**Ball screw with flanged nut for a compact CNC axis**

**Who needs it and why**
- Builders of small CNC machines need a ready-to-fit ball screw that turns motor rotation into straight travel.
- The axis is horizontal. Separate rails guide the carriage and take side loads.

**Targets**
- Volume: 10,000 a year. Factory cost: 45 euros at most.
- Travel: at least 200 mm, with 20 mm spare at each end for switches and buffers.
- Working thrust: 1.5 kN. Life at that thrust: 500 km.
- Crash into a hard stop: 5 kN once, without dented running surfaces.
- Rapid travel: at least 220 mm/s. The motor gives 3,000 rpm and 1.6 N·m.
- Axial play: 0.05 mm at most.
- Travel error: 0.05 mm in 300 mm at most (class C7).
- Mass: 0.7 kg at most, because another axis carries this one.

**Environment and service**
- Workshop air with chips, dust and oil splashes.
- Grease is renewed in place through the machine's M6 fittings, from the flange rim.

**What it must fit**
- Support positions: bearing shoulders 288 mm apart.
- Fixed support, BK12 or FK12: journal 12 g5, 36 mm long, with M12 x 1 on its outer 14 mm for the locknut.
- Motor coupling: 10 h6 stub, 15 mm long, beyond that journal.
- Floating support BF12, with a 6000 bearing: journal 10 g5, 11 mm long, with a DIN 471 size 10 circlip.
- Carriage housing, DIN 69051 form B: barrel 28 g6; flange 48 mm diameter, 10 mm thick, 40 mm across two flats; six 5.5 mm holes on a 38 mm circle. Nothing may stand out from the barrel.

---

**What the axis asks of the screw**

1. **Room for the nut.** The shoulders stand 288 mm apart. Travel and spare ends take 200 + 2 x 20 = 240 mm, so the nut may be 48 mm long.

2. **Lead 5 mm, right hand, one start.** At 3,000 rpm this gives 250 mm/s. A 4 mm lead gives only 200 mm/s. A 10 mm lead is fast enough but needs 1,500 N x 10 mm / (2π x 0.9) = 2.65 N·m, more than the motor has. At 5 mm the torque is 1.33 N·m, taking 90 % efficiency.

3. **Shaft 16 mm over the crests.** The groove is 1.4 mm deep, so its root is 13.2 mm in diameter and stays outside the 12 mm journal. A 14 mm shaft would have an 11.2 mm root, and the groove would break into the bearing seat. A 20 mm shaft is too heavy: counted only at its 17.2 mm root it weighs about 525 g, and the ends and nut add over 210 g.

**Getting the balls back inside a 28 mm barrel**

4. **Internal deflectors.** An outside return tube can't enter the housing. A return hole along the nut has to fit between the groove's root, 9.8 mm from the axis, and the barrel's surface at 14 mm. A 3.4 mm hole there leaves 0.8 mm of steel in all, about 0.4 mm a side. So each circuit is one turn, and a deflector lifts the balls over the shaft's crest and drops them one lead back.

5. **Three circuits of 16 balls, 3.175 mm.** The estimated dynamic rating is 7.65 kN, so life at 1.5 kN is (7.65/1.5)³ x 5 km = 663 km. Two circuits would rate about 5.4 kN and last 233 km. Each loop is about 54 mm long and its balls fill 50.8 mm, so they can roll without jamming. The circuits stand 120° apart, which balances their unloaded arcs.

6. **Ball size.** A 3.175 mm ball is a stock size and leaves about 1.3 mm of flat crest between the rounded groove edges. A 3.969 mm ball would leave under 0.5 mm, a narrow land to support the shaft on during machining.

**A track with little play**

7. **Gothic arch grooves.** Both flanks have a radius of 0.525 ball diameters, 1.667 mm. A ball touches one flank of the shaft and the opposite flank of the nut, so one nut takes thrust both ways. The arch is set at 38° in the axial section, which gives 45° contact on the slanted helix. A ball then clears each flank by about 0.003 mm. Axial play is 4 x 0.003 / sin 45° = 0.017 mm, and the ball grade chosen at assembly trims it.

8. **Hard raceways.** About 34 balls share the load. At 5 kN each carries 5,000 / (34 x sin 45°) = 208 N on a very small contact, which would dent soft steel. The shaft is C45 with its raceway induction hardened and its ends left soft for threads and seats. The nut is 16MnCr5, case hardened, with its tapped threads kept soft.

**Deflectors that can't work outward**

9. **Fitted from the bore.** The balls push a deflector outward. One dropped in from outside would depend on glue, a press fit or the housing's bore. Ours goes in from the bore, and two wings catch in the nut's groove. Four crushed ribs keep it from falling inward before the shaft is in.

10. **Moulded acetal.** The S-shaped channel would be slow to machine in steel. At 30,000 deflectors a year one mould pays for itself, and the cost limit decides for it. The channel is 1.7 mm in radius and clears a ball by 0.11 mm a side.

**Keeping chips out and grease in**

11. **One wiper moulding for both ends.** Its ridge runs in the shaft's groove with 0.2 mm of clearance, so it adds no rubbing drag. A nut length of 42 mm puts the groove 3.5 mm from each end face on the same line, 35 mm or seven leads apart. The same wiper therefore fits either end, held by an M3 set screw.

12. **Slanted grease passage.** The M6 port enters the flange rim 5 mm from the face. A straight passage would open mostly onto the wiper, which is 5.5 mm deep. Slanted 16°, it opens behind the wiper.

**How each piece is made**

- **Screw shaft:** turned from bright bar, groove chased, raceway hardened, straightened, seats ground and surface polished. The permitted travel error doesn't call for a ground thread, and the cost limit argues against one. Rolling long bars would be quicker, but our shop can't roll threads. The groove runs out at both ends, and undercuts free the grinding wheel.
- **Nut body:** turned from bar, flats milled, holes drilled and tapped. Groove and slots are both located from a flat, which keeps them in step. Then it is tumbled, hardened, lapped in the raceway and ground on the barrel and flange seat.
- **Deflector:** injection moulded, with the channel open toward the core.
- **Wiper:** injection moulded. The ridge is under one turn long so that two mould halves can part.
- **Bought:** 48 balls, two M3 x 4 set screws, one M6 x 10 dog-point plug.

**Order of assembly**

1. Wash the nut and shaft, and choose the ball grade.
2. Pass each deflector into the bore and press it outward until its wings seat.
3. Grease the tracks and lay 16 balls in each circuit. A sleeve holds them.
4. Turn the nut onto the shaft over the floating end, pushing out the sleeve.
5. Twist a wiper in from each end, then fit the set screws with thread locker.
6. Fill with grease, plug the port with sealant, and check play, drag and run-out.

**Check against the brief**

- **Travel:** met between the shoulders. 288 − 42 = 246 mm, or 200 mm with 23 mm spare at each end. The 6 mm beyond the target must also take the flange's bolt heads and any part of a support that reaches past its shoulder; to be checked on the machine.
- **Life at 1.5 kN:** 663 km from an estimated rating; to be tested.
- **Crash, 5 kN:** to be tested. The static rating is estimated at 12.25 kN. The journal's weakest section, the M12 x 1 thread root of about 91 mm², sees 55 MPa.
- **Rapid travel:** 250 mm/s by lead and motor speed. Smooth ball return at 3,000 rpm is to be tested.
- **Torque:** 1.33 N·m plus an estimated 0.05 N·m of drag, against 1.6 N·m; to be tested.
- **Axial play:** 0.017 mm by the sizes against 0.05 mm, so met on paper. Each lot is measured, because tool marks and ball grade shift it.
- **Travel error:** to be tested. Nothing is allowed for the shaft's growth in hardening, so the first lot must be measured and the chased lead corrected.
- **Mass:** met, 610 g against 700 g. The shaft is about 54,600 mm³ x 7.85 g/cm³ = 430 g and the nut about 165 g; balls and small parts make up the rest.
- **Chips and grease:** wipers and port are provided. Fine dust can pass the 0.2 mm gap, so the machine still needs a cover.
- **Interfaces:** met by the drawn sizes. The shoulders are 288 mm apart. The journals are 12 g5 x 36 mm with M12 x 1 over 14 mm, and 10 g5 x 11 mm with a 9.6 mm circlip groove; the stub is 10 h6 x 15 mm. The barrel is 28 g6, the flange 48 x 10 mm and 40 mm across its flats, with six 5.5 mm holes on a 38 mm circle. Deflectors end 1 mm below the barrel's surface, and the barrel's set screw 0.3 mm below it.
- **Cost:** not costed, so neither the 45 euro limit nor 10,000 a year is shown yet. Piece prices and machine hours at that volume must be worked out before release. Moulded deflectors, a shared wiper, stock balls and an unground thread serve it.

**Trade-offs we accept**

- The screw runs back under load. A vertical axis would need a brake.
- The shaft has no stop. A nut run off the groove without a sleeve spills its balls. Until the supports are fitted, a clip at each end must hold the nut on, and none is in the model yet.
- The nut's movement in the quench is only an estimate, so its lapping allowance must be proved on the first lot.

design.py (build123d, millimetres) builds the pieces and their assembly, and ends with product, the parts list, where each made piece names the folder of its shop programs. Its other words: bodies: what moves as one, the first standing still; joins: how the copies of a body hold; joints: a tree, each at 0 in the pose drawn; order: each copy with the way it comes from, and how far; show: about six seconds of the product at work; stands: false if it is held, hung or bolted down; mounted: what a wall, door or bench holds; comes_out: pulls right out; part_of: the larger machine; yearly: how many are made in a year; spec: the ratings, loads, sizes and flows of such a product.

FILE: design.py
"""Ball screw 16 x 5 with a flanged nut of three ball circuits. Each piece is built along its own Z."""
import math
from bisect import bisect
from itertools import accumulate

from build123d import *


# Ball track: one start, right hand
LEAD = 5
BALL_D = 3.175  # 1/8 inch
BALL_CIRCLE = 16.4
ARCH_R = 0.525 * BALL_D  # each flank of the Gothic arch
CONTACT = 38  # in a section along the axis; on the slanted helix a ball then bears at 45 degrees
BALL_PLAY = 0.006  # on each flank; the grade of the balls sets it at assembly

# Screw shaft; z = 0 is the shoulder for the fixed bearing
SCREW_D, SCREW_L = 16, 288
CREST_R = 0.5
JOURNAL_D, JOURNAL_L = 12, 36  # g5: screw end 12, for a BK12 or FK12 support
LOCK_PITCH, LOCK_L = 1, 14  # M12 x 1 - 6g for the locknut, on the journal's outer end
STUB_D, STUB_L = 10, 15  # h6, for the coupling
TAIL_D, TAIL_L = 10, 11  # g5, for the 6000 bearing of a BF12 support
CLIP_D, CLIP_W, CLIP_AT = 9.6, 1.15, 8  # groove for a circlip DIN 471 - 10
CENTRE_D, CENTRE_L = 3, 2.6  # 60 degree centre hole in the floating end
END_CHAMFER, THREAD_CHAMFER = 0.5, 0.7
UNDERCUT_R, UNDERCUT_T, UNDERCUT_W, UNDERCUT_RAMP = 0.4, 0.2, 2, 0.75  # DIN 509 - E 0.4 x 0.2 at both bearing shoulders

# Nut; z = 0 is the flange's outer face, and the flats face along X
NUT_AT = 213  # along the shaft
NUT_L = 42
BARREL_D = 28  # g6: ball nut 16, DIN 69051 form B, as are the flange and its holes
FLANGE_D, FLANGE_T, FLATS = 48, 10, 40
BOLT_D, BOLT_CIRCLE, BOLT_ANGLES = 5.5, 38, (45, 90, 135, 225, 270, 315)
NUT_CHAMFER = 0.5
RELIEF_R, RELIEF_W, RELIEF_RAMP = 0.5, 2.5, 1  # undercut for the grinding wheel, as deep as its radius
BORE_D, SHOULDER_R = 17.2, 0.2
RECESS_D, RECESS_L, RECESS_R = 21.5, 5.5, 0.5  # for a wiper at each end
SET_D, SET_L, SET_AT = 3, 4, 3  # M3 set screws, this far from each end
PORT_D, PORT_L, PORT_ANGLE = 6, 8.9, 292.5  # M6 grease port between two bolt holes
PORT_CORE, PORT_DEPTH, PORT_POINT = 5, 10, 1.5  # the drill's cone is the plug's stop
PASSAGE_D, PASSAGE_SLANT, PASSAGE_AT = 2.5, 16, 4  # crosses the port's axis this deep, and runs behind the wiper into the groove
PLUG_L, DOG_D, DOG_L = 10, 4, 3  # ISO 4028 M6 x 10

# Deflectors, in slanted slots through the barrel
CIRCUITS = 3  # evenly round the barrel
BALLS = 16  # in each circuit, with just under one ball of free room
FIRST_SLOT = 16
SLOT_W, SLOT_L, SLOT_SLANT = 6, 14, 25
DEFLECTOR_TOP_R = 13
DEFLECTOR_TIGHT, SEAT_TO, LEAD_IN = 0.02, 9, 5  # the seat ends this far from the axis; beyond it the walls lean in by so many degrees
RIB_R, RIB_PROUD, RIB_PITCH, RIB_L, RIB_LEAD = 0.4, 0.12, 4, 2.8, 1.4  # four ribs stand on the long flanks and are crushed in the slot
WING_SPAN, WING_FROM, WING_TO = 14, -15, 65  # wings lie in the idle groove, between these angles
CHANNEL_R, CHANNEL_FLARE = 1.7, 0.2
CROSS_ANGLE, CROSS_LIFT = 40, 1.5  # a ball leaves its groove this far before the deflector's middle, and rises so much

# Wipers
WIPER_D = 21.4
WIPER_GAP = 0.2  # to the shaft, also under the deflectors
POCKET_D, POCKET_FLOOR_R = 3.3, 9.7  # takes the set screw's tip
RIDGE_ANGLE = 340  # under one turn, so that the mould opens
DRAFT = 0.5

TRACK_R = BALL_CIRCLE / 2
CLEAR_R = SCREW_D / 2 + WIPER_GAP
GROOVE_AT = FIRST_SLOT - LEAD / 2  # a place where the nut's groove crosses +X
RIDGE_AT = GROOVE_AT % LEAD
RIDGE_ENDS = [360 * (RECESS_L / 2 - RIDGE_AT) / LEAD + way * RIDGE_ANGLE / 2 for way in (-1, 1)]
SLOTS = [(360 * k / CIRCUITS, FIRST_SLOT + LEAD * (k + k / CIRCUITS)) for k in range(CIRCUITS)]  # angle, z
SET_SCREWS = [(FLATS / 2, SET_AT), (BARREL_D / 2, NUT_L - SET_AT)]  # x, z of the holes' mouths
LOW = (Align.CENTER, Align.CENTER, Align.MIN)


def radial(angle, r, z):
    """A place at radius r whose Z points away from the axis."""
    return Rot(0, 0, angle) * Location((r, 0, z), (0, 90, 0))


def on_passage():
    """Where the grease passage crosses the port's axis; Z points out along the passage."""
    return radial(PORT_ANGLE, FLANGE_D / 2 - PASSAGE_AT, FLANGE_T / 2) * Rot(0, PASSAGE_SLANT, 0)


def groove_section(land_d, shoulder_r, gap=0):
    """Gothic arch with rounded shoulders, open toward the land and smaller by the gap; x is the radius, y runs along the axis."""
    side = 1 if land_d < BALL_CIRCLE else -1
    offset = ARCH_R - BALL_D / 2 - BALL_PLAY
    mouth = land_d / 2 + side * (gap + 0.02)
    with BuildSketch() as section:
        for way, mode in ((1, Mode.ADD), (-1, Mode.INTERSECT)):
            centre = (TRACK_R + side * offset * math.cos(math.radians(CONTACT)), way * offset * math.sin(math.radians(CONTACT)))
            with Locations(Location(centre, 90 - 90 * side)):
                Circle(ARCH_R - gap, mode=mode)
        with Locations((mouth + side * ARCH_R, 0)):
            Rectangle(2 * ARCH_R, 0.95 * LEAD)
        fillet([v for v in section.vertices() if abs(v.X - mouth) < 1e-6 and abs(v.Y) < ARCH_R], shoulder_r + gap)
    return section.face()


def coil(section, through, start=0, end=360):
    """The section, swept from one angle to another along the helix that crosses +X at z = through."""
    helix = Helix(LEAD, LEAD * (end - start) / 360, TRACK_R, mode=Mode.PRIVATE)
    return Location((0, 0, through + LEAD * start / 360), start) * Solid.sweep(Plane.XZ * section, helix, is_frenet=True)


def groove_turns(section, through, low, high):
    """Single turns of that helix, from below low to above high."""
    turn = coil(section, through)
    return [Pos(0, 0, k * LEAD) * turn for k in range(math.floor((low - through) / LEAD - 0.5), math.ceil((high - through) / LEAD + 0.5))]


def track(angle):
    """A ball's centre, that many degrees from the middle of a deflector on +X: it climbs the crest and drops back one lead."""
    s = math.sin(math.pi / 2 * max(-1, min(1, angle / CROSS_ANGLE)))
    r = TRACK_R + CROSS_LIFT * (1 - s**4)
    return Vector(r * math.cos(math.radians(angle)), r * math.sin(math.radians(angle)), LEAD * (angle / 360 - s / 2))


def ball_centres():
    """One circuit's balls, evenly spread round its closed loop, from the deflector's middle outward."""
    points = [track(k / 10) for k in range(1801)]
    run = list(accumulate((b - a).length for a, b in zip(points, points[1:])))
    angles = [bisect(run, run[-1] * k / BALLS) / 10 for k in range(1, BALLS, 2)]
    return [track(way * a) for a in angles for way in (1, -1)]


def channel():
    """The balls' way through a deflector: a round roof on flared walls, open toward the shaft and equally wide from mouth to mouth."""
    r, depth, stations = CHANNEL_R, 1.5 * CROSS_LIFT, []
    with BuildLine() as section:
        ThreePointArc((0, r), (r, 0), (0, -r))
        Polyline((0, -r), (-depth, -r - CHANNEL_FLARE), (-depth, r + CHANNEL_FLARE), (0, r))
    for angle in range(-WING_TO, WING_TO + 1, 5):
        ahead = (track(angle + 0.1) - track(angle - 0.1)).normalized()
        stations.append(Plane(track(angle), x_dir=Vector(1, 0, 0) - ahead * ahead.X, z_dir=ahead) * section.wire())
    return Solid.make_loft(stations)


def make_shaft():
    crest, journal, stub, tail = SCREW_D / 2, JOURNAL_D / 2, STUB_D / 2, TAIL_D / 2
    low, high = -JOURNAL_L - STUB_L, SCREW_L + TAIL_L
    fixed, floating = ([(r - UNDERCUT_T, z), (r - UNDERCUT_T, z + way * (UNDERCUT_W - UNDERCUT_RAMP)), (r, z + way * UNDERCUT_W)]
                       for r, z, way in ((journal, 0, -1), (tail, SCREW_L, 1)))
    turns = groove_turns(groove_section(SCREW_D, CREST_R), NUT_AT + GROOVE_AT, 0, SCREW_L)
    with BuildPart() as shaft:
        with BuildSketch(Plane.XZ) as outline:
            Polygon((0, low), (stub, low), (stub, -JOURNAL_L), (journal, -JOURNAL_L), *fixed[::-1], (crest, 0),
                    (crest, SCREW_L), *floating, (tail, high), (CENTRE_D / 2, high), (0, high - CENTRE_L), align=None)
            for corner in ((stub, low), (crest, 0), (crest, SCREW_L), (tail, high)):
                chamfer(outline.vertices().sort_by_distance(corner)[0], END_CHAMFER)
            chamfer(outline.vertices().sort_by_distance((journal, -JOURNAL_L))[0], THREAD_CHAMFER)
            fillet([outline.vertices().sort_by_distance(corner)[0] for corner in (fixed[0], floating[0])], UNDERCUT_R)
        revolve(axis=Axis.Z)
        with BuildSketch(Plane.XY.offset(SCREW_L + CLIP_AT)):
            Circle(TAIL_D)
            Circle(CLIP_D / 2, mode=Mode.SUBTRACT)
        extrude(amount=CLIP_W, mode=Mode.SUBTRACT)
        # The groove, rolled in large works, is chased on the lathe
        add(turns[::2], mode=Mode.SUBTRACT)
        add(turns[1::2], mode=Mode.SUBTRACT)
    return shaft.part


def make_nut():
    rim, barrel, neck = FLANGE_D / 2, BARREL_D / 2, BARREL_D / 2 - RELIEF_R
    turns = groove_turns(groove_section(BORE_D, SHOULDER_R), GROOVE_AT, RECESS_L, NUT_L - RECESS_L)
    with BuildPart() as nut:
        with BuildSketch(Plane.XZ) as outline:
            Polygon((0, 0), (rim, 0), (rim, FLANGE_T - NUT_CHAMFER), (rim - NUT_CHAMFER, FLANGE_T),
                    (neck, FLANGE_T), (neck, FLANGE_T + RELIEF_W - RELIEF_RAMP), (barrel, FLANGE_T + RELIEF_W),
                    (barrel, NUT_L - NUT_CHAMFER), (barrel - NUT_CHAMFER, NUT_L), (0, NUT_L), align=None)
            fillet(outline.vertices().sort_by_distance((neck, FLANGE_T))[0], RELIEF_R)
        revolve(axis=Axis.Z)
        Box(FLATS, 2 * FLANGE_D, NUT_L, align=LOW, mode=Mode.INTERSECT)
        chamfer(nut.faces().sort_by(Axis.Z)[0].edges(), NUT_CHAMFER)
        Hole(BORE_D / 2)
        with Locations(Rot(180, 0, 0), Pos(0, 0, NUT_L)):
            CounterSinkHole(RECESS_D / 2, RECESS_D / 2 + NUT_CHAMFER, RECESS_L, 90)
        rings = nut.edges().filter_by(GeomType.CIRCLE).filter_by(lambda e: math.isclose(e.radius, RECESS_D / 2))
        fillet(rings.sort_by(Axis.Z)[1:-1], RECESS_R)
        with Locations(*[Rot(0, 0, a) * Pos(BOLT_CIRCLE / 2, 0) for a in BOLT_ANGLES]):
            Hole(BOLT_D / 2)
        for angle, z in SLOTS:
            with BuildSketch(radial(angle, 0, z)):
                SlotOverall(SLOT_L, SLOT_W, rotation=90 - SLOT_SLANT)
            extrude(amount=barrel + 1, mode=Mode.SUBTRACT)
        for x, z in SET_SCREWS:
            with Locations(radial(0, x, z)):
                Hole(SET_D / 2, x - RECESS_D / 2 + 0.5)
        with Locations(radial(PORT_ANGLE, rim, FLANGE_T / 2)):
            Hole(PORT_D / 2, PORT_L)
            Hole(PORT_CORE / 2, PORT_DEPTH)
            with Locations((0, 0, -PORT_DEPTH - PORT_POINT)):
                Cone(0, PORT_CORE / 2, PORT_POINT, align=LOW, mode=Mode.SUBTRACT)
        with Locations(on_passage()):
            Cylinder(PASSAGE_D / 2, barrel, align=(Align.CENTER, Align.CENTER, Align.MAX), mode=Mode.SUBTRACT)
        # The groove, ground in large works, is chased to size and lapped after hardening
        add(turns, mode=Mode.SUBTRACT)
    return nut.part


def make_deflector():
    """It stands on +X, about the nut's axis. The wings bear in the nut's groove, so the balls can't push it out."""
    with BuildSketch() as bead, Locations((TRACK_R, 0)):
        Circle(BALL_D / 2)
    wing, way = coil(bead.face(), LEAD / 2, WING_FROM, WING_TO), channel()
    with BuildPart() as deflector:
        with BuildSketch(radial(0, 0, 0)):
            SlotOverall(SLOT_L + DEFLECTOR_TIGHT, SLOT_W + DEFLECTOR_TIGHT, rotation=90 - SLOT_SLANT)
        extrude(amount=SEAT_TO)
        extrude(deflector.faces().sort_by(Axis.X)[-1], BARREL_D / 2 - SEAT_TO, taper=LEAD_IN)
        with Locations(radial(0, TRACK_R, 0) * Rot(0, 0, 90 - SLOT_SLANT)), GridLocations(RIB_PITCH, SLOT_W + 2 * (RIB_PROUD - RIB_R), 2, 2):
            Cylinder(RIB_R, RIB_L, align=LOW)
            with Locations((0, 0, RIB_L)):
                Cone(RIB_R, RIB_R / 2, RIB_LEAD, align=LOW)
        Cylinder(DEFLECTOR_TOP_R, SLOT_L, rotation=(0, 0, 180), mode=Mode.INTERSECT)
        add([wing, Rot(180, 0, 0) * wing])
        Box(BARREL_D, WING_SPAN, SLOT_L, mode=Mode.INTERSECT)
        Cylinder(CLEAR_R, SLOT_L, rotation=(0, 0, 180), mode=Mode.SUBTRACT)
        add(way, mode=Mode.SUBTRACT)
    return deflector.part


def make_wiper():
    """z = 0 is its outer face. Its ridge follows the shaft's groove when its pocket lies under the set screw."""
    ridge = coil(groove_section(SCREW_D, CREST_R, WIPER_GAP), RIDGE_AT, *RIDGE_ENDS)
    with BuildPart() as outside:
        Cone(WIPER_D / 2, WIPER_D / 2 - RECESS_L * math.tan(math.radians(DRAFT)), RECESS_L, align=LOW)
        chamfer(outside.edges().sort_by(Axis.Z)[-1], RECESS_R)
    with BuildPart() as wiper:
        Cylinder(BARREL_D / 2, 4 * LEAD)
        Cylinder(CLEAR_R, 4 * LEAD, rotation=(0, 0, 180), mode=Mode.SUBTRACT)
        add(ridge)
        add(outside, mode=Mode.INTERSECT)
        with BuildSketch(radial(0, POCKET_FLOOR_R, SET_AT)):
            Circle(POCKET_D / 2)
        extrude(amount=SET_L, mode=Mode.SUBTRACT)
    return wiper.part


def make_ball():
    with BuildPart() as ball:
        Sphere(BALL_D / 2)
    return ball.part


def make_set_screw(d=SET_D, length=SET_L):
    """ISO 4026, from its top face down."""
    with BuildPart() as screw:
        with BuildSketch():
            Circle(d / 2)
        extrude(amount=-length)
        chamfer(screw.edges().sort_by(Axis.Z)[0], 0.12 * d)
        with BuildSketch():
            RegularPolygon(d / 4, 6, major_radius=False)
        extrude(amount=-0.4 * length, mode=Mode.SUBTRACT)
    return screw.part


def make_plug():
    """ISO 4028: its dog point is tightened on the cone at the port's bottom, with sealant on the thread."""
    with BuildPart() as plug:
        add(make_set_screw(PORT_D, PLUG_L - DOG_L))
        with Locations((0, 0, -PLUG_L)):
            Cylinder(DOG_D / 2, DOG_L, align=LOW)
    return plug.part


AXIS_Z = FLATS / 2
on_shaft = Plane((0, 0, AXIS_Z), x_dir=(0, 0, 1), z_dir=(1, 0, 0)).location
on_nut = on_shaft * Pos(0, 0, NUT_AT)
on_slots = [on_nut * Location((0, 0, z), angle) for angle, z in SLOTS]
plug_seat = PORT_DEPTH + PORT_POINT * (1 - DOG_D / PORT_CORE)
on_port = on_nut * radial(PORT_ANGLE, FLANGE_D / 2 - plug_seat + PLUG_L, FLANGE_T / 2)
ball_seats = [(place, centre) for place in on_slots for centre in ball_centres()]


if __name__ == "__main__":
    deflector, wiper, ball, set_screw = make_deflector(), make_wiper(), make_ball(), make_set_screw()
    assembly = Compound(children=[
        on_shaft * make_shaft(),  # Screw shaft-1
        on_nut * make_nut(),  # Nut body-1
        *[place * deflector for place in on_slots],  # Deflector
        *[place * Pos(centre) * ball for place, centre in ball_seats],  # Ball
        on_nut * wiper,  # Wiper-1
        on_nut * Location((0, 0, NUT_L), (180, 0, 0)) * wiper,  # Wiper-2
        *[on_nut * radial(0, POCKET_FLOOR_R + SET_L, z) * set_screw for _, z in SET_SCREWS],  # Set screw
        on_port * make_plug(),  # Port plug-1
    ])


def from_bore(name, place, *points):
    """A piece comes in along the nut's bore and passes outward to its seat, the first of the points."""
    points = [(place * Pos(p)).position for p in points]
    return {"put": [name], "path": [*(list(b - a) for a, b in zip(points, points[1:])), [NUT_L, 0, 0]]}


def load_ball(name, place, centre):
    """Grease keeps it in its seat."""
    axis = Vector(0, 0, centre.Z)
    inward = Vector(-1, 0, 0) if (centre - axis).length > TRACK_R + 0.01 else (axis - centre).normalized()
    return from_bore(name, place, centre, centre + inward * BALL_D, axis)


def screw_on(name, way, travel):
    return {"put": [name], "from": [way, 0, 0], "travel": travel, "lead": LEAD, "at": AXIS["at"]}


AXIS = {"at": [NUT_AT, 0, AXIS_Z], "axis": [1, 0, 0]}
TRAVEL = [NUT_AT + NUT_L - SCREW_L, NUT_AT]  # from shoulder to shoulder; the machine's supports end it, the screw has no stop
SHOW_TURNS = 30
RATING = 12250  # static thrust, N; the dynamic rating is 7650
deflectors = [f"Deflector-{k + 1}" for k in range(CIRCUITS)]
balls = [f"Ball-{k + 1}" for k in range(CIRCUITS * BALLS)]

product = {
    "name": "Ball screw 16 x 5 with flanged nut",
    "yearly": 10000,
    "part_of": "linear axis of a CNC machine",
    "stands": False,
    "mounted": ["Nut body-1"],  # bolted to the carriage; all motion is as seen from there
    "pieces": {
        "Screw shaft": {"folder": "screw_shaft", "material": "steel C45", "finish": "bright steel"},
        "Nut body": {"folder": "nut_body", "material": "case-hardening steel 16MnCr5", "finish": "grey steel", "inside": "blackened steel"},
        "Deflector": {"folder": "deflector", "material": "acetal (POM)", "finish": "#d8d6cc plastic"},
        "Wiper": {"folder": "wiper", "material": "acetal (POM)", "finish": "white plastic"},
        "Ball": {"bought": f"BALL {BALL_D}"},
        "Set screw": {"bought": f"ISO4026 M{SET_D}x{SET_L}", "finish": "blackened steel"},  # fitted with thread locker
        "Port plug": {"bought": f"dog point set screw ISO 4028 M{PORT_D}x{PLUG_L}", "material": "alloy steel 42CrMo4", "finish": "blackened steel", "grams": 1.3,
                      "threads": [{"male": True, "d": PORT_D, "pitch": 1, "from": [0, 0, 0], "to": [0, 0, DOG_L - PLUG_L]}]},
    },
    "bodies": {
        "nut": ["Nut body-1", *deflectors, *balls, "Wiper-1", "Wiper-2", "Set screw-1", "Set screw-2", "Port plug-1"],
        "screw": ["Screw shaft-1"],
    },
    "joins": [[name, "Nut body-1", "press"] for name in deflectors],
    # The screw runs back under load: the machine's motor or brake holds it
    "joints": [{"name": "feed", "type": "screw", "on": "nut", "moves": "screw", **AXIS, "pitch": LEAD, "range": [360 * t / LEAD for t in TRAVEL], "comes_out": True}],
    "order": [
        {"put": ["Nut body-1"]},
        *[from_bore(name, place, (DEFLECTOR_TOP_R / 2, 0, 0), (0, 0, 0)) for name, place in zip(deflectors, on_slots)],
        *[load_ball(name, *seat) for name, seat in zip(balls, ball_seats)],
        # A sleeve holds the balls until the shaft pushes it out
        screw_on("Screw shaft-1", -1, SCREW_L + TAIL_L - NUT_AT),
        screw_on("Wiper-1", -1, NUT_AT + JOURNAL_L + STUB_L + RECESS_L),
        screw_on("Wiper-2", 1, SCREW_L + TAIL_L - NUT_AT - NUT_L + RECESS_L),
        {"put": ["Set screw-1", "Set screw-2"], "from": [0, 0, 1], "travel": (FLATS - WIPER_D) / 2 + SET_L},
        {"put": ["Port plug-1"], "from": list(Plane(on_port).z_dir), "travel": plug_seat + 1},
    ],
    "show": [{"move": {"feed": 360 * SHOW_TURNS}, "seconds": 3.5}, {"move": {"feed": 0}, "seconds": 3}],
    "spec": {
        "size": [STUB_L + JOURNAL_L + SCREW_L + TAIL_L, FLANGE_D, FLATS],
        "grams": 610,
        "mates": [["Nut body-1", "ball nut 16"], ["Screw shaft-1", "screw end 12"], ["Screw shaft-1", "shaft seat 6000", [SCREW_L, 0, AXIS_Z], [1, 0, 0]]],
        "loads": [{"on": "Nut body-1", "newtons": RATING, "way": [1, 0, 0]}],
    },
}
